Hello,

We build photomask transfer machines and hire them out. In each, an air cylinder hangs rod down and lifts a mask holder. The machines move from site to site, and every customer's fitters readjust them and knock against them. We need a compact double-acting cylinder with a signal at each end of its stroke: 2,000 a year, below 220 euros each, complete.

Bore is 32 mm and stroke 75 mm, +1/0. Air is normally 0.5 MPa, at most 1.0; the bare cylinder is proof tested at 1.5 MPa. It moves 7.5 kg at 190 mm/s or 1.6 kg at 400 mm/s, on our own guide rails. Fitters must set the lifting speed by hand at the cylinder, from about 30 mm/s up, and the setting must stay put. We throttle the lowering at our valve panel.

Masks lie right below, in ISO 14644-1 class 5 air. Each cylinder can have 12 L/min of vacuum through a 6 mm hose. It can reach 60 °C near the lamps.

Without hoses and cables, and with the rod in, it may be 165 mm long, 65 mm wide and 90 mm high, and weigh 0.8 kg.

It must fit:
- four M5 bolts right through the body, on a 34 mm square, from either end;
- Rc 1/8 air ports and 4 mm air tube, all hose connections on one side;
- an M14 x 1.5 rod end, as some tools screw straight on;
- our holder: a 22 mm hole 7 mm deep, then a pocket 31 mm across and 5 mm deep, closed behind by a split cap with a 26.5 mm hole;
- 24 V inputs, three-wire, sinking 40 mA, on one four-way 0.062 inch pin plug.

We assume you are equipped like others in pneumatics: machining, grinding, sheet and press work, an assembly room, and suppliers for forgings, mouldings, springs, castings, boards, extrusions, rubber and plating.

Regards

## Design

**What the lift asks for**

The bore gives 804 mm² outward. A 16 mm rod leaves 603 mm² inward; the M14 rod end needs a rod of about that size. At 0.5 MPa that is 402 N out and 302 N in, against 74 N for a hanging 7.5 kg. At 1.0 MPa it is 804 N and 603 N, and a jammed holder sees all of it.

Force is plentiful; stopping is harder. With 0.27 kg of rod and piston, 7.5 kg at 190 mm/s carries ½ · 7.77 · 0.19² = 0.14 J, and 1.6 kg at 400 mm/s carries 0.15 J. Rubber bumpers would soften this, but the end position would then shift with air pressure. I let metal meet metal and treat 0.15 J as the limit, to be proved by an endurance test.

Side load must stay out. With the rod out, the bush and the piston's guide ring are only 14.9 mm apart, and the load sits 115 mm beyond the bush. Each newton sideways puts about 8.7 N on the bush. So the coupling floats in the holder's pocket: a 30 mm flange in 31 mm, a 21 mm boss in 22 mm, and 4.5 mm of thickness in 5 mm. Tools screwed straight on lack this float; they need a floating joint, or rails proved in line with the rod.

**A short body that takes bolts right through**

A profile cylinder to ISO 15552 measures 94 mm plus stroke between its end faces: 169 mm before any rod shows. I take a square block instead, 45 mm wide, with the M5 bolts in its corners. The tube is 108 mm and the cover flange 10 mm.

In stainless steel, tube and cover would weigh nearly 1 kg, so they are aluminium 6063-T6. The price aim decides the process. Milling switch rails and recesses along every tube is slow; an extrusion brings them for the price of a die. The section also carries a strip 14 mm wide and 4.5 mm high for the ports. Between bore and flat side there is only 6.5 mm, while an Rc 1/8 port needs a hole 9.5 mm deep. The strip makes it 11 mm and leaves a floor of at least 1.2 mm.

The head end could be a second cover. I bore the tube blind and leave a 4 mm wall, which saves a cover, a seal and its screws. As a clamped plate at proof pressure it sees 0.75 · 1.5 · 16.3²/4² = 19 MPa. The side wall is thinnest behind the rail slot, at 3.2 mm and locally 2.9 mm: 1.5 · 16.3/2.9 = 8.4 MPa.

At the rod end, a retaining ring would put the whole cover inside the bore, where a vacuum connection would have to cross the joint. A flange with four M2.5 x 12 socket screws avoids that. At 0.8 N m each gives 0.8/(0.2 · 0.0025) = 1,600 N, so 6.4 kN against 1.2 kN at proof pressure. The screws fit between corner lobes and bore, with 1.4 mm of wall to the bore and 0.9 mm at its widened mouth. That is the thinnest wall beside the screws. In use the host's bolts clamp the cover too.

Each port feeds the cylinder through an offset 2.5 mm hole that opens beyond the piston rings' travel. The holes end in undercuts 0.3 mm deep, so no seal passes a drilled edge, not even in assembly. A boss on the piston's back and one on the cover keep room open for air at both ends of travel.

**Keeping the rod's dirt away from the masks**

A bellows is one answer. Folding to a quarter of its length, it is 25 mm long when closed, plus two cuffs of 5 mm. Only 9.5 mm is free between cover and rod nut, so the cylinder would grow to about 172 mm.

I use the vacuum. Outside the rod seal the cover has an 18.4 mm collecting ring round the rod, drained by a 1.5 mm drilling. Room air is drawn in through a 0.2 mm gap round the rod. That gap has about 11 mm², so 12 L/min enters at some 18 m/s, far faster than the rod leaves. The drilling should pass about 17 L/min when choked.

The rod is C45, ground, hard chromed and polished. It runs in a pressed bronze bush and a nitrile U-cup. The piston is turned from 6061-T6 and centred on an 11 mm pilot ground together with the rod, since a thread centres poorly. Its PTFE guide ring keeps aluminium off the bore.

**A lifting speed that stays put**

Lifting drives air out of the head port, so the throttle belongs there and acts on leaving air. Throttling the incoming air instead would leave only the load's weight to hold the piston back, and a light load would jerk. A bought valve would work; with my own I can cut the needle for this piston. Its fine taper opens 0.93 mm² in six turns: 0.93 · 200 m/s · 0.8 to 0.85 / 804 gives about 190 mm/s. Near shut, the clearance of 0.16 mm² gives about 30 mm/s. Four more turns lift the steep tip out. I estimate 430 mm/s fully open, to be tested. With 7.5 kg that would be 0.72 J, nearly five times the stops' limit, and with 1.6 kg 0.17 J, so the needle still needs a stop that limits its opening to suit the holder. Incoming air bypasses the needle past a lip seal.

A fluted ring locks the needle against its guide. The needle's collar stops under the guide, so it cannot be screwed out. The thread's upper end is staked, so the lock ring cannot push the knob off.

The valve's turned parts are brass from bar; collar, guide and seat ring are pressed on or into its body. The lock ring is die-cast zinc. The swivelling elbow is moulded in acetal: it has two crossing bores, and its socket must stretch 2.2% over the barbs of a bought 4 mm cartridge. At 60 °C the bite depends on the bore, so I hold that to ±0.045 mm.

**Signals and hoses**

A bonded ring magnet on the piston works one switch at each end through the wall. I estimate 3.4 mT at the sensor, which needs 2 mT. Stock 4 mm round switches would fit the grooves beside the port strip, but there they lie among the hoses. Mine clamp on the side rail with lamps facing out. They are potted boards in moulded cases, and slide for setting. Two 3.4 mm leads are tied together, then to the hoses, and end in the four-way plug.

**Putting it together and opening it again**

Seal, guide ring, magnet and spacer go on the piston, which is screwed and bonded to the rod. This goes into the greased bore. The cover, with seal, bush and O-ring fitted, slides over the rod's taper and is screwed down. Nut and coupling follow, then the throttle, built beforehand, the fittings, hoses and switches.

For new seals, prop up the load, open the needle and vent both air hoses, or the cover can fly off. Once the check valve named at the end is fitted, the rod end must also be emptied with its hand release. Then unbolt the cylinder and take off coupling, nut and four screws. The staked needle does not come apart, so a worn throttle is changed whole.

**Check against the request**

- Bore: met, 32 mm. Stroke: 75.3 mm nominal; +1/0 isn't shown until bore depth, cover, spacer and piston have tolerances that together take off at most 0.3 mm and add at most 0.7 mm.
- Both load and speed pairs: force is ample; speed and life of the stops to be tested.
- Proof at 1.5 MPa: stresses are low; to be tested on each cylinder.
- Lifting speed from 30 mm/s, locked by hand: range to be tested; the stop that limits the needle's opening is still to be added.
- Fitters' knocks: not shown. The throttle and its acetal elbow stand out most, and must survive an impact test or get a guard.
- Holding the load over fitters' hands if hose or air fails: missed, see the end.
- Class 5 air: to be tested. The 12 L/min is within what the drilling passes.
- 60 °C: to be tested, above all the elbow's socket and the switches. The 10 bar polyurethane air hoses weaken when warm; unless their maker rates them for 1.0 MPa at 60 °C, a stronger hose must replace them.
- Size: to be checked with the rod-end check valve; met without it, against 165 x 65 x 90 mm: 146.5 mm long, or 159.4 mm with the elbow turned out over the head end, 55 mm wide over the switch lamps, 81.3 mm high with the needle fully open.
- Mass: to be checked with that valve; met by estimate without it, 0.68 kg of 0.8 kg.
- Bolts, ports, hose sizes, rod end, holder and plug: met, with 5.5 mm holes on 34 mm, sunk at both ends; Rc 1/8; 4 and 6 mm hose on one side; M14 x 1.5; the coupling's clearances above, and a nut 25.2 mm across its rounded corners in the cap's 26.5 mm; four 0.062 inch pins.
- Switching 40 mA at 24 V: to be tested.
- Price: not costed; before release the sum, check valve included, must come below 220 euros. The extrusion, blind head, stock screws and bar-turned brass serve it.

The weak spots are my own trades: no cushioning, almost no side load, and only one direction throttled at the cylinder.

The last can hurt someone: if the rod-end hose comes off or the air fails, nothing at the cylinder keeps 7.5 kg from dropping on a fitter's hands. Before release, the plain fitting in the rod-end port must give way to a pilot-operated check valve with a hand release, whose size, mass and price are still to be added in. It has 40.5 mm of height above the port, and the suction fitting begins 10.4 mm from the port's axis. Its pilot air must come from the head port's line, with the hose on the same side. And it must open against (804 + 74)/603 = 1.46 MPa, which air at 1.0 MPa in the head end and the load can build up in a closed rod end. While the load goes down, the pilot air holds the valve open, so it must also throttle the air leaving the rod end, or a hose that comes off just then still drops the load. A valve that does all this has still to be found. The model still has the plain fitting.

design.py (build123d, millimetres) builds the pieces and their assembly, and ends with product, the parts list, where each made piece names the folder of its shop programs. Its other words: bodies: what moves as one, the first standing still; joins: how the copies of a body hold; joints: a tree, each at 0 in the pose drawn; after: joints that move first; holds_by: the pair that keeps a setting, or hand, or load; flexible: thin and springy; stops: copies that meet at the end of a range; cables: drawn only; order: each copy with the way it comes from, and how far; show: about six seconds of the product at work; stands: false if it is held, hung or bolted down; mounted: what a wall, door or bench holds; set: formed after fitting; along: threaded on before the wire is fixed; tube: a soft hose that may be pinched shut; in_place: wound, tied or threaded where it sits; yearly: how many are made in a year; spec: the ratings, loads, sizes and flows of such a product; drives: what moves each axis; tools: tool points with their payload; tolerances: datums, sizes and fits that matter, by piece. Part 1 of 2:

FILE: design.py
"""Clean-room compact air cylinder: 32 mm bore, 75 mm stroke, double acting, with a suction port at the rod
two hose fittings, a meter-out speed controller and two rail-mounted magnetic switches.

Round pieces are built about their own Z. Their contours are lists of (diameter, z), in rising z."""
from math import cos, degrees, pi, radians, tan

from build123d import *


# ---------------------------------------------------------------- main sizes
BORE, STROKE, ROD_SIZE = 32, 75, 16
TRAVEL = STROKE + 0.3  # from stop to stop; the rated stroke is held to +1.0/0
SIDE, CORNER_D = 45, 60  # the square, and the circle that cuts its corners
TUBE_L, FLANGE_T = 108, 10
AXIS_Z = SIDE / 2
EDGE = 0.3  # usual chamfer and lead-in
TAN30 = tan(radians(30))
PRESS = 0.04  # shaft over hole, in a press fit

# ---------------------------------------------------------------- threads: (diameter, pitch)
PIPE = (9.728, 0.907)  # R 1/8 in Rc 1/8, ISO 7-1: the diameter in the gauge plane, which is the port's face
PIPE_TAPER, PIPE_ANGLE, PIPE_GAUGE_L, PIPE_L = 16, 55, 4, 6.5  # 1:16 on the diameter, flank angle, gauge length and useful length
M3, M5 = (3, 0.5), (5, 0.8)
ROD_THREAD = (14, 1.5)
PISTON_THREAD = (10, 1)
COVER_THREAD = (2.5, 0.45)
NEEDLE_THREAD = (4, 0.5)


def pipe_stud(foot, length):
    """The cone of an R 1/8 thread, from its chamfered small end at z = foot."""
    return [(PIPE[0] + (z - PIPE_GAUGE_L) / PIPE_TAPER - under, foot + z) for z, under in ((0, 1.2), (0.6, 0), (length, 0))]


# ---------------------------------------------------------------- extruded section of tube and cover
RECESS_DEPTH, RECESS_W = 3, 22.4  # three sides are sunk between the lobes, with flanks at 45 degrees
RECESS_SIDES = (0, 180, 270)  # far side and underside
RAIL_W, RAIL_MOUTH, RAIL_LIP = 8, 3.6, 1
RAIL_SLOT_W, RAIL_SLOT_H = 5.8, 2.3  # takes a DIN 562 M3 square nut
STRIP_W, STRIP_H = 14, 4.5
PORT_FACE = SIDE / 2 + STRIP_H  # above the bore's axis
GROOVE_AT, GROOVE_MOUTH, GROOVE_D, GROOVE_SUNK = 10.5, 3.6, 4.2, 1.8  # for round 4 mm switches
SECTION_R = 0.3
BOLT_PITCH, BOLT_HOLE, BOLT_SINK_D, BOLT_SINK_L = 34, 5.5, 9, 7  # four M5 mounting bolts, whose heads sink at either end

# ---------------------------------------------------------------- cover screws, ISO 4762 12.9
# They lie between the corner lobes and the bore, and clamp with 6.4 kN against 1.2 kN at proof pressure.
# In use the four mounting bolts clamp the cover as well, with 26 kN, and carry the piston's blows.
SCREW_PITCH = (32.4, 18.4)
SCREW_L, SCREW_HOLE, SCREW_SINK_D, SCREW_SINK_L, SCREW_TAP_L, SCREW_DRILL_L = 12, 2.8, 4.8, 3.5, 7, 8.5

# ---------------------------------------------------------------- tube; z = 0 at the rod end
HEAD_T = 4  # the bore is blind: the head wall is one with the tube
BORE_L, MOUTH_D = TUBE_L - HEAD_T, BORE + 1  # the mouth leads both seals in at 30 degrees
ROD_PORT_Z, HEAD_PORT_Z = 10.5, TUBE_L - 7.5
PORT_THREAD_L, PORT_DRILL, PORT_L, PORT_CHAMFER = 8, 8.4, 9.5, 0.5  # Rc 1/8; 6.6 of full thread behind the tap's lead
FEED_D, UNDERCUT_D, UNDERCUT_W = 2.5, BORE + 0.6, 2.6  # the offset feed holes open in undercuts, where no seal or ring meets their edges
FEED_Z = (ROD_PORT_Z + 2.7, BORE_L - UNDERCUT_W / 2)
UNDERCUT_RAMP = (UNDERCUT_D - BORE) / 2 / TAN30
TUBE_IN = [(MOUTH_D, 0), (BORE, (MOUTH_D - BORE) / 2 / TAN30), (BORE, BORE_L)]
ROD_UNDERCUT, HEAD_UNDERCUT = ([(BORE, z - UNDERCUT_W / 2 - UNDERCUT_RAMP), (UNDERCUT_D, z - UNDERCUT_W / 2), (UNDERCUT_D, z + UNDERCUT_W / 2), (BORE, z + UNDERCUT_W / 2 + ramp)]
                               for z, ramp in zip(FEED_Z, (UNDERCUT_RAMP, 0)))
PORT_IN = [(PORT_DRILL, -PORT_L), (PORT_DRILL, -PORT_THREAD_L), *[(PIPE[0] + z / PIPE_TAPER, z) for z in (-PORT_THREAD_L, -PORT_CHAMFER)], (PIPE[0] + 2 * PORT_CHAMFER, 0)]

# ---------------------------------------------------------------- rod cover
SPIGOT_D, SPIGOT_END, SPIGOT_CHAMFER = BORE - 0.06, 24, 1.5
STOP_D, COVER_L = 27, 25.2
GASKET_BORE, GASKET_CORD, GASKET_GROOVE_D, GASKET_GROOVE_Z, GASKET_GROOVE_W = 29.5, 1.5, 29.6, 18.5, 2
LIP_D = 16.4  # room air is drawn in through this gap round the rod, which also backs the rod seal
OUTER_GROOVE_D, OUTER_GROOVE_Z = 20.4, 0.9
SEAL_GROOVE_D, SEAL_GROOVE_Z, SEAL_GROOVE_W = 21, 8, 3
BUSH_SEAT_D, BUSH_Z, COLLAR_SEAT_D, COLLAR_Z = 18, 14, 20.4, 21.5
SUCTION_Z, SUCTION_THREAD_L, SUCTION_DRILL, SUCTION_L, SUCTION_D = 5.5, 6, 4.2, 14.8, 1.5
COLLECTOR_D, COLLECTOR_END = 18.4, SEAL_GROOVE_Z - 1  # a ring of room round the rod, in front of the seal, that the suction drilling draws from
COVER_OUT = [(SPIGOT_D, FLANGE_T), (SPIGOT_D, SPIGOT_END - SPIGOT_CHAMFER),
             (SPIGOT_D - 2 * SPIGOT_CHAMFER, SPIGOT_END), (STOP_D, SPIGOT_END), (STOP_D, COVER_L - EDGE), (STOP_D - 2 * EDGE, COVER_L)]
COVER_IN = [(LIP_D + 2 * EDGE, 0), (LIP_D, EDGE), (LIP_D, BUSH_Z - 0.5), (BUSH_SEAT_D, BUSH_Z - 0.5), (BUSH_SEAT_D, COLLAR_Z - EDGE),
            (BUSH_SEAT_D + 2 * EDGE, COLLAR_Z), (COLLAR_SEAT_D, COLLAR_Z), (COLLAR_SEAT_D, COVER_L - EDGE), (COLLAR_SEAT_D + 2 * EDGE, COVER_L)]

# ---------------------------------------------------------------- bush
BUSH_D, BUSH_COLLAR_D = BUSH_SEAT_D + 0.05, COLLAR_SEAT_D - 0.4
BUSH_BORE = ROD_SIZE + 0.04  # closes to 16 H8 when it is pressed in
BUSH_SEAT_L, BUSH_L = COLLAR_Z - BUSH_Z, COVER_L - BUSH_Z - 0.2
BUSH_OUT = [(BUSH_D - EDGE, 0), (BUSH_D, 0.5), (BUSH_D, BUSH_SEAT_L), (BUSH_COLLAR_D, BUSH_SEAT_L), (BUSH_COLLAR_D, BUSH_L - EDGE), (BUSH_COLLAR_D - 2 * EDGE, BUSH_L)]
BUSH_IN = [(BUSH_BORE + 2 * EDGE, 0), (BUSH_BORE, EDGE), (BUSH_BORE, BUSH_L - EDGE), (BUSH_BORE + 2 * EDGE, BUSH_L)]

# ---------------------------------------------------------------- rod; z = 0 at its tip
ROD_D = ROD_SIZE - 0.07  # 16 f8 once it is chromed
ROD_STANDS, ROD_THREAD_L, ROD_END_L, NECK_D = 28.5, 20.5, 22.5, 12.8
ROD_FLATS, ROD_FLATS_END, ROD_FLATS_TURN = 14, 28, 21
PISTON_X = COVER_L + TRAVEL  # the piston's front, rod in
ROD_SHOULDER = ROD_STANDS + PISTON_X
PILOT_BORE, PILOT_L = 11, 4.5  # H7/g6: the pilot, not the thread, centres the piston
PILOT_D = PILOT_BORE - 0.02
STUB_L, STUB_THREAD_L = 13, 7
ROD_L = ROD_SHOULDER + STUB_L
ROD_NOSE = [(ROD_THREAD[0] - 2, 0), (ROD_THREAD[0], 1), (ROD_THREAD[0], ROD_THREAD_L - 1.5), (NECK_D, ROD_THREAD_L), (NECK_D, ROD_END_L),
            (ROD_D, ROD_END_L + (ROD_D - NECK_D) / 2 / TAN30)]  # the 30 degree taper leads the rod seal on
ROD_TAIL = [(ROD_D, ROD_SHOULDER - EDGE), (ROD_D - 2 * EDGE, ROD_SHOULDER), (PILOT_D, ROD_SHOULDER),
            (PILOT_D, ROD_SHOULDER + PILOT_L - EDGE), (PISTON_THREAD[0], ROD_SHOULDER + PILOT_L + EDGE), (PISTON_THREAD[0], ROD_L - 0.7), (PISTON_THREAD[0] - 1.4, ROD_L)]

# ---------------------------------------------------------------- piston, spacer and rings; z = 0 at each one's front
SPACER_D, SPACER_BORE, SPACER_T = 30.5, PILOT_BORE + 0.3, 1.5
MAGNET_D, MAGNET_BORE, MAGNET_T = 31, 25, 3  # gives about 3.4 mT at a switch's sensor, which needs 2
HUB_D, HUB_L = MAGNET_BORE - 0.1, MAGNET_T + 0.1  # the hub, not the magnet, takes the clamping and the cover's blow
PISTON_D, PISTON_BODY_END, PISTON_STOP_D = BORE - 0.6, 9.5, 25
PISTON_L = FLANGE_T + BORE_L - PISTON_X - SPACER_T
PISTON_GROOVE_W, PISTON_SEAL_D, PISTON_SEAL_Z, WEAR_RING_D, WEAR_RING_Z = 2, 25, 3.9, 29, 6.7
SPANNER_HOLE, SPANNER_L, SPANNER_PITCH = 3, 3, 16
PISTON_OUT = [(HUB_D - 2 * EDGE, 0), (HUB_D, EDGE), (HUB_D, HUB_L), (PISTON_D - 0.4, HUB_L), (PISTON_D, HUB_L + 0.2),
              (PISTON_D, PISTON_BODY_END - EDGE), (PISTON_D - 2 * EDGE, PISTON_BODY_END), (PISTON_STOP_D, PISTON_BODY_END),
              (PISTON_STOP_D, PISTON_L - EDGE), (PISTON_STOP_D - 2 * EDGE, PISTON_L)]
PILOT_BORE_L = STUB_L - STUB_THREAD_L - SPACER_T + 0.2  # takes the thread's run-out too
PISTON_IN = [(PILOT_BORE + 2 * EDGE, 0), (PILOT_BORE, EDGE), (PILOT_BORE, PILOT_BORE_L - 0.5), (PISTON_THREAD[0], PILOT_BORE_L),
             (PISTON_THREAD[0], PISTON_L - EDGE), (PISTON_THREAD[0] + 2 * EDGE, PISTON_L)]
U_CUP_H = 2.6
LIP_SQUEEZE = 0.2  # how far a lip is drawn into the face that it seals on

# ---------------------------------------------------------------- rod nut (DIN 936) and coupling; z = 0 at the end toward the tip
NUT_AF, NUT_T, NUT_X, NUT_CORNER_R = 22, 8, -17.5, 0.8
COUPLING_D, COUPLING_T, BOSS_D, BOSS_L, COUPLING_FLATS, COUPLING_TURN = 30, 4.5, 21, 5, 25, 7
COUPLING_L = BOSS_L + COUPLING_T
COUPLING_OUT = [(BOSS_D - 2 * EDGE, 0), (BOSS_D, EDGE), (BOSS_D, BOSS_L), (COUPLING_D - 2 * EDGE, BOSS_L), (COUPLING_D, BOSS_L + EDGE),
                (COUPLING_D, COUPLING_L - EDGE), (COUPLING_D - 2 * EDGE, COUPLING_L)]

# ---------------------------------------------------------------- hose fittings; z = 0 under the hexagon
WASHER_D, WASHER_FREE, WASHER_T = 7.8, 0.6, 0.5  # gasket, free and as squeezed
RELIEF_W, RELIEF_CUT = 0.9, 0.7  # behind the fine threads: width, and how much under their diameter
NUT_GAP, CAP_THREAD_L, CAP_DRILL_L = 0.5, 4, 5  # cap nut over the hexagon; its thread and core hole
NIPPLE_L, BARB_L = 4, 4.5
SUCTION_HOSE, AIR_HOSE = (6, 4), (4, 2.5)  # polyurethane tube, outside and inside
SUCTION_AF, SUCTION_HEX_H, SUCTION_STUD_L, SUCTION_RELIEF, SUCTION_BORE, SUCTION_TURN = 8, 3, 5, (4, 1.3), 2.5, -8
AIR_AF, AIR_HEX_H, AIR_STUD_L, AIR_PROUD, AIR_BORE, AIR_TURN = 10, 3.5, 7.5, 3, 1.8, -5
AIR_POCKET_D, AIR_POCKET_L = 5, 7
SUCTION_CAP_THREAD, SUCTION_CAP_D, SUCTION_CAP_L = (7, 0.5), 8.5, 7.5
AIR_CAP_THREAD, AIR_CAP_D, AIR_CAP_L = (5, 0.5), 6.5, 7
CAP_KNURL_PITCH, CAP_KNURL_DEPTH = 1.1, 0.15
TAPE_T, TAPE_RIDGE, TAPE_BEAD = 0.3, 0.15, 0.7  # the tape bunches into a bead at the port's mouth


def hexagon(af, z0, z1, face=0.98):
    """The turned contour round a hexagon: its corners are chamfered at 30 degrees, from a circle of face x af."""
    corners = af / cos(radians(30))
    rise = (corners - face * af) / 2 * TAN30
    return [(face * af, z0), (corners, z0 + rise), (corners, z1 - rise), (face * af, z1)]


def nipple(z, thread, hose):
    """The cap nut's thread, and the barb that spreads the hose into the nut."""
    barb, top = hose[1] + 0.4, z + NIPPLE_L
    return [(thread[0], z), (thread[0], top - EDGE), (thread[0] - 2 * EDGE, top), (barb, top), (barb, top + BARB_L - 1.5), (hose[1] - 0.2, top + BARB_L)]


def cap(d, length):
    return [(d - EDGE, 0), (d, EDGE / 2), (d, length - EDGE / 2), (d - EDGE, length)]


SUCTION_OUT = [(M5[0] - 1, -SUCTION_STUD_L), (M5[0], 0.5 - SUCTION_STUD_L), (M5[0], 0), *hexagon(SUCTION_AF, 0, SUCTION_HEX_H),
               *nipple(SUCTION_HEX_H, SUCTION_CAP_THREAD, SUCTION_HOSE)]
AIR_STUD = pipe_stud(-AIR_STUD_L, AIR_STUD_L)
AIR_OUT = [*AIR_STUD, *hexagon(AIR_AF, 0, AIR_HEX_H, face=1), *nipple(AIR_HEX_H, AIR_CAP_THREAD, AIR_HOSE)]

# ---------------------------------------------------------------- speed controller
VALVE_FOOT, VALVE_AF, VALVE_HEX_Z, VALVE_TOP, VALVE_TURN = -5, 12, 15.9, 18.8, 33  # wedged one turn past hand-tight
VALVE_STUD = pipe_stud(VALVE_FOOT, PIPE_L)
RING_BORE, RING_D, RING_Z, RING_SEAT_Z, RING_TOP = 10, 11.5, 1.2, 2, 3.6  # the collar that keeps the elbow on; it passes over the thread's large end
LOW_BORE, HIGH_BORE, ELBOW_PLAY = 10.8, 11.8, 0.25  # the elbow's bores, and its play on the shanks and between collar and hexagon
LOW_SHANK_D, HIGH_SHANK_D, WAIST_D, WAIST_Z, WAIST_TOP = LOW_BORE - ELBOW_PLAY, HIGH_BORE - ELBOW_PLAY, 9, 6.3, 13.3
SMALL_CORD, SMALL_GROOVE_W, SMALL_GLAND = 1, 1.3, 0.8  # O-rings of 1 mm cord, squeezed by a fifth
LOW_GROOVE_Z, HIGH_GROOVE_Z, LOW_GROOVE_D, HIGH_GROOVE_D = 4.4, 14, LOW_BORE - 2 * SMALL_GLAND, HIGH_BORE - 2 * SMALL_GLAND
LOW_RING, HIGH_RING, NEEDLE_RING = 9, 10, 3  # bores of the O-rings
CHAMBER_D, CHAMBER_TOP, NEEDLE_BORE, GUIDE_SEAT_D, GUIDE_Z = 6.5, 8.3, 4.6, 7, 15.5
CROSS_D, CROSS_Z = 2, 7.3
VALVE_OUT = [*VALVE_STUD, (RING_BORE + PRESS, RING_SEAT_Z), (RING_BORE + PRESS, RING_TOP),
             (LOW_SHANK_D, RING_TOP), (LOW_SHANK_D, WAIST_TOP), (HIGH_SHANK_D - 0.4, WAIST_TOP), (HIGH_SHANK_D, WAIST_TOP + EDGE), (HIGH_SHANK_D, VALVE_HEX_Z),
             *hexagon(VALVE_AF, VALVE_HEX_Z, VALVE_TOP, face=1.08)]
VALVE_IN = [(CHAMBER_D + 2 * EDGE, VALVE_FOOT), (CHAMBER_D, VALVE_FOOT + EDGE), (CHAMBER_D, CHAMBER_TOP), (NEEDLE_BORE, CHAMBER_TOP), (NEEDLE_BORE, GUIDE_Z - 0.5),
            (NEEDLE_BORE + 2 * EDGE, GUIDE_Z - 0.2), (GUIDE_SEAT_D, GUIDE_Z - 0.2), (GUIDE_SEAT_D, VALVE_TOP - EDGE), (GUIDE_SEAT_D + 2 * EDGE, VALVE_TOP)]
RING_OUT = [(RING_D - 2 * EDGE, RING_Z), (RING_D, RING_Z + EDGE), (RING_D, RING_TOP)]
RING_IN = [(RING_BORE, RING_Z), (RING_BORE, RING_TOP - EDGE), (RING_BORE + 0.2, RING_TOP)]
GUIDE_FLANGE_D, GUIDE_TOP = 10, 19.5
GUIDE_OUT = [(GUIDE_SEAT_D - 0.4, GUIDE_Z), (GUIDE_SEAT_D + PRESS, GUIDE_Z + 0.4), (GUIDE_SEAT_D + PRESS, VALVE_TOP), (GUIDE_FLANGE_D, VALVE_TOP), (GUIDE_FLANGE_D, GUIDE_TOP)]
SEAT_FLANGE_D, SEAT_FOOT, SEAT_PLUG_TOP, SEAT_TOP = 7.8, VALVE_FOOT - 0.8, -2.2, 5
SEAT_COLLAR_D, SEAT_STEM_D, ORIFICE = 5, 3.8, 2.5
BYPASS_W, BYPASS_D, CHECK_Z, CHECK_W = 2.5, 1.6, 1.1, 3
BYPASS_Z = SEAT_PLUG_TOP + BYPASS_W / 2
SEAT_OUT = [(SEAT_FLANGE_D, SEAT_FOOT), (SEAT_FLANGE_D, VALVE_FOOT), (CHAMBER_D + PRESS, VALVE_FOOT), (CHAMBER_D + PRESS, SEAT_PLUG_TOP - 0.4),
            (CHAMBER_D - 0.4, SEAT_PLUG_TOP), (SEAT_COLLAR_D, SEAT_PLUG_TOP), (SEAT_COLLAR_D, SEAT_TOP - EDGE), (SEAT_COLLAR_D - 2 * EDGE, SEAT_TOP)]
NEEDLE_TURNS, NEEDLE_OPEN = 10, 6  # in all, and as set
NEEDLE_SHOULDER = SEAT_TOP + NEEDLE_OPEN * NEEDLE_THREAD[1]
NEEDLE_STOP = GUIDE_Z - (NEEDLE_TURNS - NEEDLE_OPEN) * NEEDLE_THREAD[1]  # the collar that meets the guide, fully open
PIN_L, PIN_TIP_D, NEEDLE_STEM_D, NEEDLE_COLLAR_D, NEEDLE_COLLAR_L = 4.5, 1, 3, NEEDLE_BORE - 0.1, 2.7
PIN_PLAY = 0.04  # the pin meters from 30 mm/s up; the shoulder above it shuts off
PIN_KNEE_D, PIN_FINE_L = 2.25, 3  # its fine taper opens 0.9 mm2 in six turns, for 190 mm/s; the steep tip opens the rest
NEEDLE_GROOVE_Z = NEEDLE_STOP - (NEEDLE_COLLAR_L + SMALL_GROOVE_W) / 2
KNOB_Z, KNURL_D, KNURL_L = 25.8, 3.2, 2.6
STAKE_D, STAKE_T = 4.6, 0.5  # the thread's end is staked over once the lock ring is on: the ring stops there, and cannot jack the knob off
STAKE_STOCK = STAKE_T * (STAKE_D ** 2 - NEEDLE_THREAD[0] ** 2) / (NEEDLE_THREAD[0] ** 2 - KNURL_D ** 2)  # the length of shoulder that is pressed down for it
NEEDLE_PIN = [(PIN_TIP_D, NEEDLE_SHOULDER - PIN_L), (PIN_KNEE_D, NEEDLE_SHOULDER - PIN_FINE_L), (ORIFICE - PIN_PLAY, NEEDLE_SHOULDER), (NEEDLE_STEM_D, NEEDLE_SHOULDER),
              (NEEDLE_STEM_D, NEEDLE_STOP - NEEDLE_COLLAR_L), (NEEDLE_COLLAR_D - 0.4, NEEDLE_STOP - NEEDLE_COLLAR_L), (NEEDLE_COLLAR_D, NEEDLE_STOP - NEEDLE_COLLAR_L + 0.2)]
NEEDLE_STEM = [(NEEDLE_COLLAR_D, NEEDLE_STOP), (NEEDLE_THREAD[0], NEEDLE_STOP), (NEEDLE_THREAD[0], KNOB_Z + STAKE_STOCK - 0.2), (KNURL_D, KNOB_Z + STAKE_STOCK + 0.2),
               (KNURL_D, KNOB_Z + KNURL_L - EDGE), (KNURL_D - 2 * EDGE, KNOB_Z + KNURL_L)]
NEEDLE_RELIEF_D = NEEDLE_THREAD[0] - RELIEF_CUT
KNOB_D, KNOB_H, KNOB_EDGE, KNOB_FLUTES, KNOB_FLUTE_W, KNOB_FLUTE_DEPTH, KNOB_TURN = 8.2, 3.5, 0.3, 6, 1.7, 0.5, 15
KNOB_BORE, CROWN_D, CROWN_H = 3.1, 6.7, 0.5
LOCK_D, LOCK_H, LOCK_RECESS_D, LOCK_RECESS_L, LOCK_FLUTES, LOCK_FLUTE_R, LOCK_FLUTE_DEPTH = 11, 2.8, 9, 0.5, 26, 0.45, 0.25
LOCK_EDGE = 0.5  # the flutes run out under a rounded rim
LOCK_BACK = round((KNOB_Z - STAKE_T - GUIDE_TOP - LOCK_H + LOCK_RECESS_L) / NEEDLE_THREAD[1], 1)  # turns that it backs off before it meets the staked end
DRAFT, PIN_DRAFT = 1, 0.6  # of moulded walls, and of core pins
ELBOW_Z, ELBOW_TOP = RING_TOP + ELBOW_PLAY / 2, VALVE_HEX_Z - ELBOW_PLAY / 2
ELBOW_STEP_Z, ELBOW_LOW_D, ELBOW_D, ELBOW_TURN = 8.8, 13.7, 14.2, -12
SOCKET_Z, SOCKET_D, SOCKET_FROM, SOCKET_TO, SOCKET_NECK_D, RIB_T, RIB_SPAN = 11.2, 9, 9.5, 18.4, 6, 1.2, 7.4
CASSETTE_SEAT_D, CASSETTE_SEAT_L, TUBE_STOP_D, TUBE_STOP_L, PASSAGE_D = 7, 7.6, 4.2, 10.4, 3
SOCKET_SEAL_BORE, SOCKET_SEAL_CORD = 3.5, 2
PANEL_W, PANEL_H, PANEL_Z, PANEL_DEPTH = 6.2, 4, 12.2, 0.3
CASSETTE_L, CASSETTE_BORE, CASSETTE_LIP, BUTTON_D, BUTTON_T, BUTTON_GAP = 4.9, 6, 1.5, 8.6, 1.3, 0.7
CASSETTE_BARBS, CASSETTE_BARB_L, CASSETTE_BITE = (3.6, 2.2), 0.8, 0.15  # depth of each barb, its length, and how much it is over the seat: 2.2%, in an unfilled resin that yields at 9%
CASSETTE_SEAT_BAND = 0.045  # over and under: the barbs still bite at 60 C

# ---------------------------------------------------------------- switch; z = 0 under the case, its lead leaves toward +x
CASE_L, CASE_W, CASE_H, CASE_WALL, CASE_R, ROOT_R = 22, 13.2, 8, 1.2, 1, 0.4
ROOM_W = CASE_W - 2 * CASE_WALL
TAB_L, TAB_T, TAB_HOLE, TAB_HOLE_X, GUSSET_H = 7, 1.7, 3.4, -3.6, 5
BOARD_L, BOARD_W, BOARD_T, BOARD_Z, BOARD_R = 19, 10.2, 0.8, 1.4, 1
POST_T, POST_REACH, POST_PITCH = 0.8, 1.2, 16
SENSOR_X, LAMP_AT, LAMP_D, LAMP_L = 7, (12.3, -3.3), 2, 4.5
PAD_X, PAD_PITCH, PAD_HOLE = 15.2, 2.2, 0.7
PACKAGES = {"SOT-23": (3.4, 2.9, 1.9), "SC-70": (2.7, 2.2, 1.2), "SOD-323": (2.7, 1.4, 2.5), "C0603": (2.5, 1, 0.9), "LED0603": (2.5, 1, 0.9), "R0402": (1.6, 0.7, 0.5)}  # room over leads and solder
BOARD_PARTS = {  # package, place and turn
    "U1": ("SOT-23", (SENSOR_X, 0), 90), "U2": ("SOT-23", (11.9, 2.5), 180), "Q1": ("SC-70", (4.7, -3.3), 180), "Q2": ("SC-70", (12.4, -0.9), 0),
    "D1": ("SOD-323", (18, 3.2), 0), "D2": ("LED0603", LAMP_AT, 180), "D3": ("SOD-323", (18, -3.2), 180), "D4": ("SOD-323", (4.4, 3.2), 180),
    "C1": ("C0603", (8.1, 3.5), 180), "C2": ("C0603", (9.7, -0.8), -90), "C3": ("C0603", (4.2, 0), 90),
    "R1": ("R0402", (7.6, -3.9), 180), "R2": ("R0402", (7.6, -2.6), 180), "R3": ("R0402", (9.95, -3.4), 90), "R4": ("R0402", (15.2, -3.9), 0)}
JACKET_X, RESIN_Z = 17.4, 0.7  # the lead's jacket ends deep in the resin, which fills the case to this level
LEAD_D, LEAD_Z, LEAD_HOLE, LEAD_BUSH_L, CORE_D = 3.4, 4.1, 4.4, 2.5, 1.1
SHOE_T, SHOE_RIB, SHOE_RIB_H, SHOE_PLAY, KEY_X, KEY_H = 1.5, 1, 2, 0.3, 18, 0.6
RAIL_NUT_AF, RAIL_NUT_T = 5.5, 1.8
PAN_HEAD_D, PAN_HEAD_H, SWITCH_SCREW_L = 5.6, 2.4, 6
MAGNET_X = PISTON_X + SPACER_T + HUB_L - MAGNET_T / 2

# ---------------------------------------------------------------- harness
PLUG_AT, PLUG_HEADING, PLUG_RISE, PLUG_ROLL = (23.6, -15.7, 93.2), -39, 20, -18  # middle of its back
PLUG_L, PLUG_BACK_L, PLUG_BACK, PLUG_SHROUD, PLUG_WALL, PLUG_KEY = 21, 10, (15.8, 6), (17.2, 8), 0.8, 1.5
PLUG_PINS, PLUG_PITCH, PLUG_PIN_D, PLUG_PIN_TIP, PLUG_CELL_D = 4, 3.68, 1.57, 17.5, 2.8  # 0.062 inch pin plug
CRIMP_Z, CRIMP_L = 3, 4
SLEEVE_D, SLEEVE_BORE, SLEEVE_L = 4.5, 3.5, 17
SLEEVES = [((1.6, -10.5, 103), (13, -6, -6)), ((6.8, -7.5, 99.4), (15, -3, -4)), ((3.4, -7, 92.6), (15, -6, -1.2))]  # start and way
TIE_W, TIE_T, TIE_HEAD, TIE_TAIL = 2.5, 1, (4.5, 5, 4.7), 1.2
LOW_TIE_HEAD, BUNDLE_TIE_HEAD = 100, 185
BUNDLE_Z, HOSE_END_Z = 97, 112  # the hoses run on to the host machine
BUNDLE = {"suction": (6, -0.5), "air": (10.3, 2.1), "rod lead": (6.7, 4.2), "head lead": (9.7, 5.8)}
LOW_TIE_AT, LOW_TIE_WAY, LOW_TIE_ACROSS = (49.2, 22.4, 61.2), (-4.5, -2.4, 6.4), (6.4, 0, 4.5)
SUCTION_HOSE_VIA, AIR_HOSE_VIA = (5.7, 0, 80), (16.6, 0.4, 78.5)
LEAD_RISE_X, LEAD_BEND, CORE_BEND = 58.2, 10.5, 3.5
# Stations of the two leads: middle, heading, and the way in which they lie apart.
LEAD_OVER = [((31, 14, 76), (-13, -7, 4), (0.6, 0, 1.1))]
LOOP_APART = (1.3, 0.1, 0)
LEAD_LOOP = [((13, 14.5, 132), (0, 0, 1), LOOP_APART), ((7.5, 3.2, 144.5), (-0.45, -0.9, 0), LOOP_APART), ((2, -8, 132), (0, 0, -1), LOOP_APART)]
JACKET_ENDS, JACKET_WAY = [[0.5, -7.2, 116], [3.5, -8.8, 116]], [0, 0, -1]


# ================================================================ sketches
def half_section(outside, inside=None):
    """Half the section of a round piece, between two contours."""
    inside = inside or [(0, outside[0][1]), (0, outside[-1][1])]
    with BuildSketch(Plane.XZ) as sketch:
        with BuildLine():
            Polyline(*[(d / 2, z) for d, z in outside + inside[::-1]], close=True)
        make_face()
    return sketch.sketch


def band(d0, d1, z, width):
    """Half the section of a groove or a plain ring."""
    return half_section([(d1, z), (d1, z + width)], [(d0, z), (d0, z + width)])


def through(d, contour):
    """A plain bore as long as the contour."""
    return [(d, contour[0][1]), (d, contour[-1][1])]


def chamfered(d, contour):
    """A bore as long as the contour, with a lead-in at each end."""
    (_, z0), (_, z1) = contour[0], contour[-1]
    return [(d + 2 * EDGE, z0), (d, z0 + EDGE), (d, z1 - EDGE), (d + 2 * EDGE, z1)]


def drilled(d, depth, tip=118):
    """Half the section of a blind hole that ends in the drill's point, from z = 0 downward."""
    with BuildSketch(Plane.XZ) as sketch:
        with BuildLine():
            Polyline((0, 0), (d / 2, 0), (d / 2, -depth), (0, -depth - d / 2 / tan(radians(tip / 2))), close=True)
        make_face()
    return sketch.sketch


def extruded_section(rails):
    """The outline of the extrusion; the port strip points to +y."""
    half, floor = SIDE / 2, SIDE / 2 - RECESS_DEPTH
    with BuildSketch() as sketch:
        Rectangle(SIDE, SIDE)
        Circle(CORNER_D / 2, mode=Mode.INTERSECT)
        for angle in RECESS_SIDES:
            with Locations(Rotation(0, 0, angle)):
                Polygon((floor, RECESS_W / 2), (floor, -RECESS_W / 2), (half, -RECESS_W / 2 - RECESS_DEPTH), (half, RECESS_W / 2 + RECESS_DEPTH), align=None, mode=Mode.SUBTRACT)
                if rails:
                    with Locations((half, 0)):
                        Rectangle(RECESS_DEPTH, RAIL_W, align=(Align.MAX, Align.CENTER))
                        Rectangle(RAIL_LIP, RAIL_MOUTH, align=(Align.MAX, Align.CENTER), mode=Mode.SUBTRACT)
                    with Locations((half - RAIL_LIP, 0)):
                        Rectangle(RAIL_SLOT_H, RAIL_SLOT_W, align=(Align.MAX, Align.CENTER), mode=Mode.SUBTRACT)
        with Locations((0, half)):
            Rectangle(STRIP_W, STRIP_H, align=(Align.CENTER, Align.MIN))
        with Locations((-GROOVE_AT, half - GROOVE_SUNK), (GROOVE_AT, half - GROOVE_SUNK)):
            Circle(GROOVE_D / 2, mode=Mode.SUBTRACT)
            Rectangle(GROOVE_MOUTH, GROOVE_SUNK, align=(Align.CENTER, Align.MIN), mode=Mode.SUBTRACT)
        fillet([v for v in sketch.vertices() if max(abs(v.X), abs(v.Y)) > half - 0.1 and Vector(v).length < CORNER_D / 2 - 0.1], SECTION_R)
    return sketch.sketch


def port_plane(z):
    """The top of the port strip, at z along the tube or the cover."""
    return Plane((0, PORT_FACE, z), x_dir=(1, 0, 0), z_dir=(0, 1, 0))


def corner_holes():
    return GridLocations(BOLT_PITCH, BOLT_PITCH, 2, 2)


def screw_holes():
    return GridLocations(*SCREW_PITCH, 2, 2)


def strap(circles):
    """A cable tie's loop round circles (x, y, diameter)."""
    with BuildSketch() as bundle:
        for x, y, d in circles:
            with Locations((x, y)):
                Circle(d / 2)
        make_hull()
    with BuildSketch() as sketch:
        add(bundle.sketch)
        offset(amount=TIE_T)
        add(bundle.sketch, mode=Mode.SUBTRACT)
    return sketch.sketch


UP, DOWN = (Align.CENTER, Align.CENTER, Align.MIN), (Align.CENTER, Align.CENTER, Align.MAX)


# ================================================================ the cylinder
def make_tube():
    with BuildPart() as tube:
        extrude(extruded_section(rails=True), TUBE_L, dir=(0, 0, 1))
        revolve(half_section(TUBE_IN), Axis.Z, mode=Mode.SUBTRACT)
        for undercut in (ROD_UNDERCUT, HEAD_UNDERCUT):
            revolve(half_section(undercut), Axis.Z, mode=Mode.SUBTRACT)
        with Locations(Plane.XY.offset(TUBE_L)), corner_holes():
            CounterBoreHole(BOLT_HOLE / 2, BOLT_SINK_D / 2, BOLT_SINK_L)
        with screw_holes():  # threads of the cover screws
            Cylinder(COVER_THREAD[0] / 2, SCREW_TAP_L, align=UP, mode=Mode.SUBTRACT)
            Cylinder((COVER_THREAD[0] - COVER_THREAD[1]) / 2, SCREW_DRILL_L, align=UP, mode=Mode.SUBTRACT)
        for z in (ROD_PORT_Z, HEAD_PORT_Z):  # Rc 1/8
            revolve(port_plane(z) * half_section(PORT_IN), Axis((0, 0, z), (0, 1, 0)), mode=Mode.SUBTRACT)
        with Locations(*map(port_plane, FEED_Z)):
            Hole(FEED_D / 2, PORT_FACE - BORE / 2 + 1)
    return tube.part


def make_rod_cover():
    with BuildPart() as cover:
        extrude(extruded_section(rails=False), FLANGE_T, dir=(0, 0, 1))
        revolve(half_section(COVER_OUT), Axis.Z)
        revolve(band(GASKET_GROOVE_D, BORE, GASKET_GROOVE_Z, GASKET_GROOVE_W), Axis.Z, mode=Mode.SUBTRACT)
        revolve(half_section(COVER_IN), Axis.Z, mode=Mode.SUBTRACT)
        revolve(band(ROD_SIZE, OUTER_GROOVE_D, OUTER_GROOVE_Z, SEAL_GROOVE_W), Axis.Z, mode=Mode.SUBTRACT)
        revolve(band(ROD_SIZE, SEAL_GROOVE_D, SEAL_GROOVE_Z, SEAL_GROOVE_W), Axis.Z, mode=Mode.SUBTRACT)
        revolve(band(ROD_SIZE, COLLECTOR_D, OUTER_GROOVE_Z, COLLECTOR_END - OUTER_GROOVE_Z), Axis.Z, mode=Mode.SUBTRACT)
        with Locations(Plane.XY.rotated((180, 0, 0))):
            with corner_holes():
                CounterBoreHole(BOLT_HOLE / 2, BOLT_SINK_D / 2, BOLT_SINK_L)
            with screw_holes():
                CounterBoreHole(SCREW_HOLE / 2, SCREW_SINK_D / 2, SCREW_SINK_L)
        with Locations(port_plane(SUCTION_Z)):  # M5 suction port, opening on the rod outside the seal
            CounterSinkHole(M5[0] / 2, M5[0] / 2 + EDGE, SUCTION_THREAD_L, 90)
            Hole(SUCTION_D / 2, PORT_FACE - LIP_D / 2 + 1)
        revolve(port_plane(SUCTION_Z) * drilled(SUCTION_DRILL, SUCTION_L), Axis((0, 0, SUCTION_Z), (0, 1, 0)), mode=Mode.SUBTRACT)
    return cover.part


def make_bush():
    with BuildPart() as bush:
        revolve(half_section(BUSH_OUT, BUSH_IN), Axis.Z)
    return bush.part


def make_cover_screw():
    d, head_d, key = COVER_THREAD[0], 4.5, 2
    with BuildPart() as screw:
        revolve(half_section([(d - 2 * EDGE, -SCREW_L), (d, EDGE - SCREW_L), (d, 0), (head_d, 0), (head_d, d - 0.2), (head_d - 0.4, d)]), Axis.Z)
        with BuildSketch(Plane.XY.offset(d)):
            RegularPolygon(key / 2, 6, major_radius=False)
        extrude(amount=-0.55 * d, mode=Mode.SUBTRACT)
    return screw.part


def make_rod():
    with BuildPart() as rod:
        revolve(half_section(ROD_NOSE + ROD_TAIL), Axis.Z)
        with Locations((0, 0, ROD_END_L)), PolarLocations(ROD_FLATS / 2, 2, start_angle=90):
            Box(ROD_D, ROD_D, ROD_FLATS_END - ROD_END_L, align=(Align.MIN, Align.CENTER, Align.MIN), mode=Mode.SUBTRACT)
    return rod.part


def make_piston():
    with BuildPart() as piston:
        revolve(half_section(PISTON_OUT, PISTON_IN), Axis.Z)
        revolve(band(PISTON_SEAL_D, BORE, PISTON_SEAL_Z, PISTON_GROOVE_W), Axis.Z, mode=Mode.SUBTRACT)
        revolve(band(WEAR_RING_D, BORE, WEAR_RING_Z, PISTON_GROOVE_W), Axis.Z, mode=Mode.SUBTRACT)
        with Locations((0, 0, PISTON_L)), PolarLocations(SPANNER_PITCH / 2, 2):  # for a pin spanner
            Hole(SPANNER_HOLE / 2, SPANNER_L)
    return piston.part


def make_magnet_spacer():
    with BuildPart() as spacer:
        with BuildSketch():
            Circle(SPACER_D / 2)
            Circle(SPACER_BORE / 2, mode=Mode.SUBTRACT)
        extrude(amount=SPACER_T)
    return spacer.part


def make_coupling():
    with BuildPart() as coupling:
        revolve(half_section(COUPLING_OUT, chamfered(ROD_THREAD[0], COUPLING_OUT)), Axis.Z)
        with PolarLocations(COUPLING_FLATS / 2, 2):
            Box(COUPLING_D, COUPLING_D, COUPLING_L, align=(Align.MIN, Align.CENTER, Align.MIN), mode=Mode.SUBTRACT)
    return coupling.part


def make_rod_nut():
    contour = hexagon(NUT_AF, 0, NUT_T)
    with BuildPart() as nut:
        revolve(half_section(contour, [(ROD_THREAD[0] + 1, 0), (ROD_THREAD[0], 0.5), (ROD_THREAD[0], NUT_T - 0.5), (ROD_THREAD[0] + 1, NUT_T)]), Axis.Z)
        with BuildSketch() as flats:
            RegularPolygon(NUT_AF / 2, 6, major_radius=False)
            fillet(flats.vertices(), NUT_CORNER_R)
        extrude(amount=NUT_T, mode=Mode.INTERSECT)
    return nut.part


def make_magnet():
    with BuildPart() as magnet:
        revolve(band(MAGNET_BORE, MAGNET_D, 0, MAGNET_T), Axis.Z)
    return magnet.part


def make_wear_ring():
    with BuildPart() as ring:
        revolve(band(WEAR_RING_D, BORE - 0.06, 0.05, PISTON_GROOVE_W - 0.1), Axis.Z)
        Box(1, BORE, PISTON_GROOVE_W, align=(Align.CENTER, Align.MIN, Align.MIN), mode=Mode.SUBTRACT)  # its split
    return ring.part


def make_piston_seal():
    """Double acting: a round lip outside, a waist that springs, and a foot on the groove's floor."""
    w, foot, lip = PISTON_GROOVE_W / 2 - 0.15, PISTON_SEAL_D / 2 - LIP_SQUEEZE, BORE / 2 + LIP_SQUEEZE
    waist = (foot + lip) / 2
    with BuildPart() as seal:
        with BuildSketch(Plane.XZ):
            with BuildLine():
                Polyline((lip - w, w), (waist, w / 2), (foot + w, w), (foot, w / 2), (foot, -w / 2), (foot + w, -w), (waist, -w / 2), (lip - w, -w))
                ThreePointArc((lip - w, -w), (lip, 0), (lip - w, w))
            make_face()
        revolve(axis=Axis.Z)
    return seal.part


def make_u_cup(shaft, bore, height):
    """A lip seal, heel on z = 0 and open toward +z."""
    r, w = shaft / 2, (bore - shaft) / 2
    with BuildPart() as seal:
        with BuildSketch(Plane.XZ):
            with BuildLine():
                Polyline((r + 0.1 * w, 0), (r + 0.9 * w, 0), (r + 0.9 * w, 0.4 * height), (r + w + LIP_SQUEEZE, 0.85 * height), (r + 0.8 * w, height),
                         (r + 0.5 * w, 0.45 * height), (r + 0.2 * w, height), (r - LIP_SQUEEZE, 0.85 * height), (r + 0.1 * w, 0.4 * height), close=True)
            make_face()
        revolve(axis=Axis.Z)
    return seal.part


def make_o_ring(bore, cord):
    with BuildPart() as ring:
        Torus((bore + cord) / 2, cord / 2)
    return ring.part


# ================================================================ fittings and hoses
def make_suction_fitting():
    with BuildPart() as fitting:
        revolve(half_section(SUCTION_OUT, through(SUCTION_BORE, SUCTION_OUT)), Axis.Z)
        revolve(band(SUCTION_RELIEF[0], SUCTION_AF, -SUCTION_RELIEF[1], SUCTION_RELIEF[1]), Axis.Z, mode=Mode.SUBTRACT)
        revolve(band(SUCTION_CAP_THREAD[0] - RELIEF_CUT, SUCTION_AF, SUCTION_HEX_H, RELIEF_W), Axis.Z, mode=Mode.SUBTRACT)
        with BuildSketch():
            RegularPolygon(SUCTION_AF / 2, 6, major_radius=False)
        extrude(amount=SUCTION_OUT[-1][1], both=True, mode=Mode.INTERSECT)
    return fitting.part


def make_air_fitting():
    with BuildPart() as fitting:
        revolve(half_section(AIR_OUT, through(AIR_BORE, AIR_OUT)), Axis.Z)
        revolve(band(AIR_CAP_THREAD[0] - RELIEF_CUT, AIR_AF, AIR_HEX_H, RELIEF_W), Axis.Z, mode=Mode.SUBTRACT)
        revolve(Plane.YX.offset(AIR_STUD_L) * drilled(AIR_POCKET_D, AIR_POCKET_L), Axis.Z, mode=Mode.SUBTRACT)
        with BuildSketch():
            RegularPolygon(AIR_AF / 2, 6, major_radius=False)
        extrude(amount=AIR_OUT[-1][1], both=True, mode=Mode.INTERSECT)
    return fitting.part


def cap_bore(thread, hose, length):
    core = thread[0] - thread[1]
    return [(thread[0], 0), (thread[0], CAP_THREAD_L), (core, CAP_THREAD_L), (core, CAP_DRILL_L), (hose[0], CAP_DRILL_L + 0.15), (hose[0], length - EDGE), (hose[0] + 2 * EDGE, length)]


def make_cap_nut(d, length, thread, hose):
    """Diamond knurled; its bore squeezes the hose on the barb."""
    teeth, knurled = round(pi * d / CAP_KNURL_PITCH), length - 2 * EDGE
    twist = degrees(knurled * TAN30 / (d / 2))
    with BuildSketch(Plane.XY.offset(EDGE)) as star:
        Polygon(*[Vector(d / 2 - CAP_KNURL_DEPTH * (k % 2), 0).rotate(Axis.Z, 180 * k / teeth) for k in range(2 * teeth)], align=None)
    right, left = (Solid.extrude_linear_with_rotation(star.sketch.face(), (0, 0, EDGE), (0, 0, knurled), hand * twist) for hand in (1, -1))
    with BuildPart() as nut:
        add(right)
        add(left, mode=Mode.INTERSECT)
        revolve(half_section(cap(d - 2 * CAP_KNURL_DEPTH - 0.1, length)), Axis.Z)
        revolve(half_section(cap_bore(thread, hose, length)), Axis.Z, mode=Mode.SUBTRACT)
    return nut.part


def make_suction_cap_nut():
    return make_cap_nut(SUCTION_CAP_D, SUCTION_CAP_L, SUCTION_CAP_THREAD, SUCTION_HOSE)


def make_air_cap_nut():
    return make_cap_nut(AIR_CAP_D, AIR_CAP_L, AIR_CAP_THREAD, AIR_HOSE)


def make_port_washer():
    with BuildPart() as washer:
        revolve(band(M5[0], WASHER_D, (WASHER_T - WASHER_FREE) / 2, WASHER_FREE), Axis.Z)
    return washer.part


def make_thread_tape(height, screwed_in):
    """The turns of tape that fill the port's chamfer and stand above it; those between the flanks are left out."""
    turns = max(round(height / PIPE[1]), 1)
    inside = [((PIPE[0] + (z + screwed_in - PIPE_GAUGE_L) / PIPE_TAPER) / 2, z) for z in (height, -PORT_CHAMFER)]
    ridges = [(PIPE[0] / 2 + TAPE_T + TAPE_RIDGE * (k % 2), k * height / turns / 2) for k in range(1, 2 * turns + 1)]
    bead = (PIPE[0] / 2 + TAPE_BEAD, 0)
    with BuildPart() as tape:
        with BuildSketch(Plane.XZ):
            with BuildLine():
                Spline(bead, *ridges)
                Polyline(ridges[-1], *inside, bead)
            make_face()
        revolve(axis=Axis.Z)
    return tape.part


def make_hose(size, start, via, end):
    """Straight off the barb, through via, and straight through the tie."""
    origin = Vector(start)
    off_barb, below_tie, top = Vector(0, 0, BARB_L + 1), Vector(*end, BUNDLE_Z - TIE_W) - origin, Vector(*end, HOSE_END_Z) - origin
    with BuildPart() as hose:
        with BuildLine() as path:
            Line((0, 0, 0), off_barb)
            Spline(off_barb, Vector(via) - origin, below_tie, tangents=((0, 0, 1), (0, 0, 1)))
            Line(below_tie, top)
        with BuildSketch():
            Circle(size[0] / 2)
            Circle(size[1] / 2, mode=Mode.SUBTRACT)
        sweep(path=path.wire())
    return hose.part


# ================================================================ speed controller
def make_valve_body():
    with BuildPart() as body:
        revolve(half_section(VALVE_OUT, VALVE_IN), Axis.Z)
        revolve(band(WAIST_D, VALVE_AF, WAIST_Z, WAIST_TOP - WAIST_Z), Axis.Z, mode=Mode.SUBTRACT)
        for floor, z in ((LOW_GROOVE_D, LOW_GROOVE_Z), (HIGH_GROOVE_D, HIGH_GROOVE_Z)):
            revolve(band(floor, VALVE_AF, z, SMALL_GROOVE_W), Axis.Z, mode=Mode.SUBTRACT)
        with Locations(Plane.XZ.shift_origin((0, 0, CROSS_Z))):
            Cylinder(CROSS_D / 2, VALVE_AF, mode=Mode.SUBTRACT)
        with BuildSketch():
            RegularPolygon(VALVE_AF / 2, 6, major_radius=False)
        extrude(amount=VALVE_TOP, both=True, mode=Mode.INTERSECT)
    return body.part


def make_elbow_collar():
    with BuildPart() as collar:
        revolve(half_section(RING_OUT, RING_IN), Axis.Z)
    return collar.part


def make_needle_guide():
    with BuildPart() as guide:
        revolve(half_section(GUIDE_OUT, through(NEEDLE_THREAD[0], GUIDE_OUT)), Axis.Z)
    return guide.part


def make_seat_ring():
    """Carries the needle's seat and the check seal; incoming air passes the seal and enters by the cross hole."""
    with BuildPart() as seat:
        revolve(half_section(SEAT_OUT, through(ORIFICE, SEAT_OUT)), Axis.Z)
        revolve(band(SEAT_STEM_D, CHAMBER_D, SEAT_PLUG_TOP, BYPASS_W), Axis.Z, mode=Mode.SUBTRACT)
        revolve(band(SEAT_STEM_D, CHAMBER_D, CHECK_Z, CHECK_W), Axis.Z, mode=Mode.SUBTRACT)
        with Locations(Plane.XZ.shift_origin((0, 0, BYPASS_Z))):
            Cylinder(BYPASS_D / 2, CHAMBER_D, mode=Mode.SUBTRACT)
    return seat.part


def make_needle(staked=True):
    with BuildPart() as needle:
        revolve(half_section(NEEDLE_PIN + NEEDLE_STEM), Axis.Z)
        revolve(band(NEEDLE_RING, NEEDLE_BORE, NEEDLE_GROOVE_Z, SMALL_GROOVE_W), Axis.Z, mode=Mode.SUBTRACT)
        revolve(band(NEEDLE_RELIEF_D, NEEDLE_BORE, NEEDLE_STOP, RELIEF_W), Axis.Z, mode=Mode.SUBTRACT)
        if staked:
            revolve(band(KNURL_D, STAKE_D, KNOB_Z, KNURL_L), Axis.Z, mode=Mode.SUBTRACT)
            revolve(band(KNURL_D, STAKE_D, KNOB_Z - STAKE_T, STAKE_T), Axis.Z)
    return needle.part


def make_knob():
    lean = KNOB_H * tan(radians(DRAFT))
    with BuildPart() as knob:
        revolve(half_section([(KNOB_D, 0), (KNOB_D - 2 * lean, KNOB_H)]), Axis.Z)
        fillet(knob.faces().sort_by(Axis.Z)[-1].edges(), KNOB_EDGE)
        with BuildSketch():
            with PolarLocations(KNOB_D / 2, KNOB_FLUTES, start_angle=180 / KNOB_FLUTES):
                RectangleRounded(2 * KNOB_FLUTE_DEPTH, KNOB_FLUTE_W, KNOB_EDGE)
        extrude(amount=KNOB_H, taper=-DRAFT, mode=Mode.SUBTRACT)
        with Locations((0, 0, KNOB_H)):  # the raised crown
            Cone(CROWN_D / 2, CROWN_D / 2 - CROWN_H * TAN30, CROWN_H, align=UP)
        fillet(knob.faces().sort_by(Axis.Z)[-1].edges(), KNOB_EDGE)
        Cylinder(KNOB_BORE / 2, KNURL_L, align=UP, mode=Mode.SUBTRACT)
    return knob.part

def make_lock_ring(tapped=True):
    lean = LOCK_H * tan(radians(DRAFT))
    with BuildPart() as ring:
        revolve(half_section([(LOCK_D, 0), (LOCK_D - 2 * lean, LOCK_H)]), Axis.Z)
        fillet(ring.faces().sort_by(Axis.Z)[-1].edges(), LOCK_EDGE)
        with PolarLocations(LOCK_D / 2 + LOCK_FLUTE_R - LOCK_FLUTE_DEPTH, LOCK_FLUTES, start_angle=180 / LOCK_FLUTES):
            Cone(LOCK_FLUTE_R, LOCK_FLUTE_R + lean, LOCK_H, align=UP, mode=Mode.SUBTRACT)
        with Locations((0, 0, LOCK_H)):
            Cone(LOCK_RECESS_D / 2 - 0.1, LOCK_RECESS_D / 2, LOCK_RECESS_L, align=DOWN, mode=Mode.SUBTRACT)
        if tapped:
            Hole(NEEDLE_THREAD[0] / 2, LOCK_H)
    return ring.part


def drafted(d, depth):
    """The diameter of a cored hole at a depth below its mouth."""
    return d - 2 * depth * tan(radians(PIN_DRAFT))


SOCKET_PLANE = Plane((0, 0, SOCKET_Z), x_dir=(0, 0, 1), z_dir=(-1, 0, 0))
ELBOW_OUT = [(ELBOW_LOW_D - 2 * EDGE, ELBOW_Z), (ELBOW_LOW_D, ELBOW_Z + EDGE), (ELBOW_LOW_D, ELBOW_STEP_Z - 0.2), (ELBOW_D, ELBOW_STEP_Z), (ELBOW_D, ELBOW_TOP - EDGE), (ELBOW_D - 2 * EDGE, ELBOW_TOP)]
ELBOW_IN = [(LOW_BORE, ELBOW_Z), (LOW_BORE, WAIST_Z),
            (HIGH_BORE - 0.1, ELBOW_STEP_Z + EDGE), (HIGH_BORE, WAIST_TOP),  # wide at the socket's hole, which the lower O-ring passes
            (HIGH_BORE, ELBOW_TOP - EDGE), (HIGH_BORE + EDGE, ELBOW_TOP)]
SOCKET_OUT = [(SOCKET_NECK_D, 0), (SOCKET_NECK_D, SOCKET_FROM - EDGE), (SOCKET_D - EDGE, SOCKET_FROM), (SOCKET_D, SOCKET_FROM + EDGE), (SOCKET_D, SOCKET_TO)]
TUBE_STOP_Z, CASSETTE_FLOOR_Z = SOCKET_TO - TUBE_STOP_L, SOCKET_TO - CASSETTE_SEAT_L
SOCKET_IN = [(drafted(PASSAGE_D, TUBE_STOP_Z), 0), (PASSAGE_D, TUBE_STOP_Z), (drafted(TUBE_STOP_D, CASSETTE_FLOOR_Z - TUBE_STOP_Z), TUBE_STOP_Z), (TUBE_STOP_D, CASSETTE_FLOOR_Z),
             (drafted(CASSETTE_SEAT_D, CASSETTE_SEAT_L - EDGE), CASSETTE_FLOOR_Z), (CASSETTE_SEAT_D, SOCKET_TO - EDGE), (CASSETTE_SEAT_D + EDGE, SOCKET_TO)]
SOCKET_AXIS = Axis(SOCKET_PLANE.origin, SOCKET_PLANE.z_dir)


def make_elbow(bored=True):
    """The push-in socket takes 4 mm tube."""
    with BuildPart() as elbow:
        revolve(half_section(ELBOW_OUT), Axis.Z)
        revolve(SOCKET_PLANE * half_section(SOCKET_OUT), SOCKET_AXIS)
        with BuildSketch(SOCKET_PLANE):  # ribs on the neck
            Rectangle(RIB_SPAN - 1, RIB_T)
            Rectangle(RIB_T, RIB_SPAN)
        extrude(amount=SOCKET_FROM + EDGE)
        with BuildSketch(Plane.XZ.offset(ELBOW_D / 2)):  # the sunk panel on each side
            with Locations((0, PANEL_Z)):
                RectangleRounded(PANEL_W, PANEL_H, EDGE)
        panel = extrude(amount=-ELBOW_D / 4, mode=Mode.PRIVATE) - Cylinder(ELBOW_D / 2 - PANEL_DEPTH, ELBOW_TOP, align=UP, mode=Mode.PRIVATE)
        add([panel, panel.mirror(Plane.XZ)], mode=Mode.SUBTRACT)
        if bored:
            revolve(half_section(ELBOW_IN), Axis.Z, mode=Mode.SUBTRACT)
            revolve(SOCKET_PLANE * half_section(SOCKET_IN), SOCKET_AXIS, mode=Mode.SUBTRACT)
    return elbow.part


def make_cassette():
    """The barbed sleeve with its ring of gripping teeth; z = 0 at the socket's mouth."""
    d, grip = drafted(CASSETTE_SEAT_D, CASSETTE_L), AIR_HOSE[0] - 0.2
    barbs = [point for depth in CASSETTE_BARBS for point in ((d, -depth - CASSETTE_BARB_L), (drafted(CASSETTE_SEAT_D, depth) + CASSETTE_BITE, -depth), (d, -depth))]
    with BuildPart() as cassette:
        revolve(half_section([(d - 2 * EDGE, -CASSETTE_L), (d, EDGE - CASSETTE_L), *barbs, (d, 0)],
                             [(grip, -CASSETTE_L), (grip, 0.2 - CASSETTE_L), (CASSETTE_BORE, 1.4 - CASSETTE_L), (CASSETTE_BORE, -CASSETTE_LIP),
                              (CASSETTE_BORE - 0.5, -CASSETTE_LIP), (CASSETTE_BORE - 0.5, 0)]), Axis.Z)
        with Locations((0, 0, -CASSETTE_L)), PolarLocations(0, 3, angular_range=180):
            Box(CASSETTE_BORE, 0.5, 1.4, align=UP, mode=Mode.SUBTRACT)
    return cassette.part


def make_release_button():
    d, top = CASSETTE_BORE - 0.1, BUTTON_GAP + BUTTON_T
    contour = [(d - 1.2, 1.2 - CASSETTE_L), (d, 2.4 - CASSETTE_L), (d, -CASSETTE_LIP), (d - 0.5, -CASSETTE_LIP), (d - 0.5, BUTTON_GAP),
               (BUTTON_D, BUTTON_GAP), (BUTTON_D, top - EDGE), (BUTTON_D - 2 * EDGE, top)]
    with BuildPart() as button:
        revolve(half_section(contour, through(TUBE_STOP_D, contour)), Axis.Z)
    return button.part


# ================================================================ switches and harness
LEAD_MOUTH = Pos(CASE_L, 0, LEAD_Z) * Rotation(0, 90, 0)


def case_plan():
    with BuildSketch() as sketch:
        with Locations(((CASE_L - TAB_L) / 2, 0)):
            RectangleRounded(CASE_L + TAB_L, CASE_W, CASE_R)
    return sketch.sketch


def case_room():
    """The room in the switch case, open at z = 0."""
    with BuildPart() as room:
        with BuildSketch():
            with Locations((CASE_L / 2, 0)):
                RectangleRounded(CASE_L - 2 * CASE_WALL, ROOM_W, 2 * ROOT_R)
        extrude(amount=CASE_H - CASE_WALL, taper=DRAFT)
        fillet(room.faces().sort_by(Axis.Z)[-1].edges(), ROOT_R)
    return room.part


def make_switch_case():
    room = case_room()
    with BuildPart() as case:
        extrude(case_plan(), CASE_H, taper=DRAFT)
        with BuildSketch(Plane.XY.offset(TAB_T)):  # the tab, between two gussets
            Rectangle(2 * TAB_L + 2, ROOM_W, align=(Align.MAX, Align.CENTER))
        extrude(amount=CASE_H, taper=-DRAFT, mode=Mode.SUBTRACT)
        with BuildSketch(Plane.XZ):
            Polygon((-TAB_L, TAB_T + 1), (0, GUSSET_H), (EDGE, CASE_H), (-TAB_L, CASE_H), align=None)
        extrude(amount=CASE_W, both=True, mode=Mode.SUBTRACT)
        fillet(case.edges().filter_by_position(Axis.Z, TAB_T, TAB_T).filter_by(lambda edge: edge.center().X > 1 - TAB_L), ROOT_R)
        add(room, mode=Mode.SUBTRACT)
        with BuildSketch(Plane.XY.offset(BOARD_Z + BOARD_T)):  # ribs that the board lies against
            with Locations((CASE_L / 2, 0)), GridLocations(POST_PITCH, ROOM_W - POST_REACH / 2, 2, 2):
                Rectangle(POST_T, POST_REACH)
        extrude(amount=CASE_H - CASE_WALL - BOARD_Z - BOARD_T, taper=-DRAFT)
        with Locations((TAB_HOLE_X, 0)):
            Hole(TAB_HOLE / 2, CASE_H)
        with Locations((*LAMP_AT, CASE_H)):
            Hole(LAMP_D / 2, CASE_WALL)
        with Locations(Plane.YZ.shift_origin((0, 0, LEAD_Z)).offset(CASE_L)):
            Hole(LEAD_HOLE / 2, 2 * CASE_WALL)
    return case.part
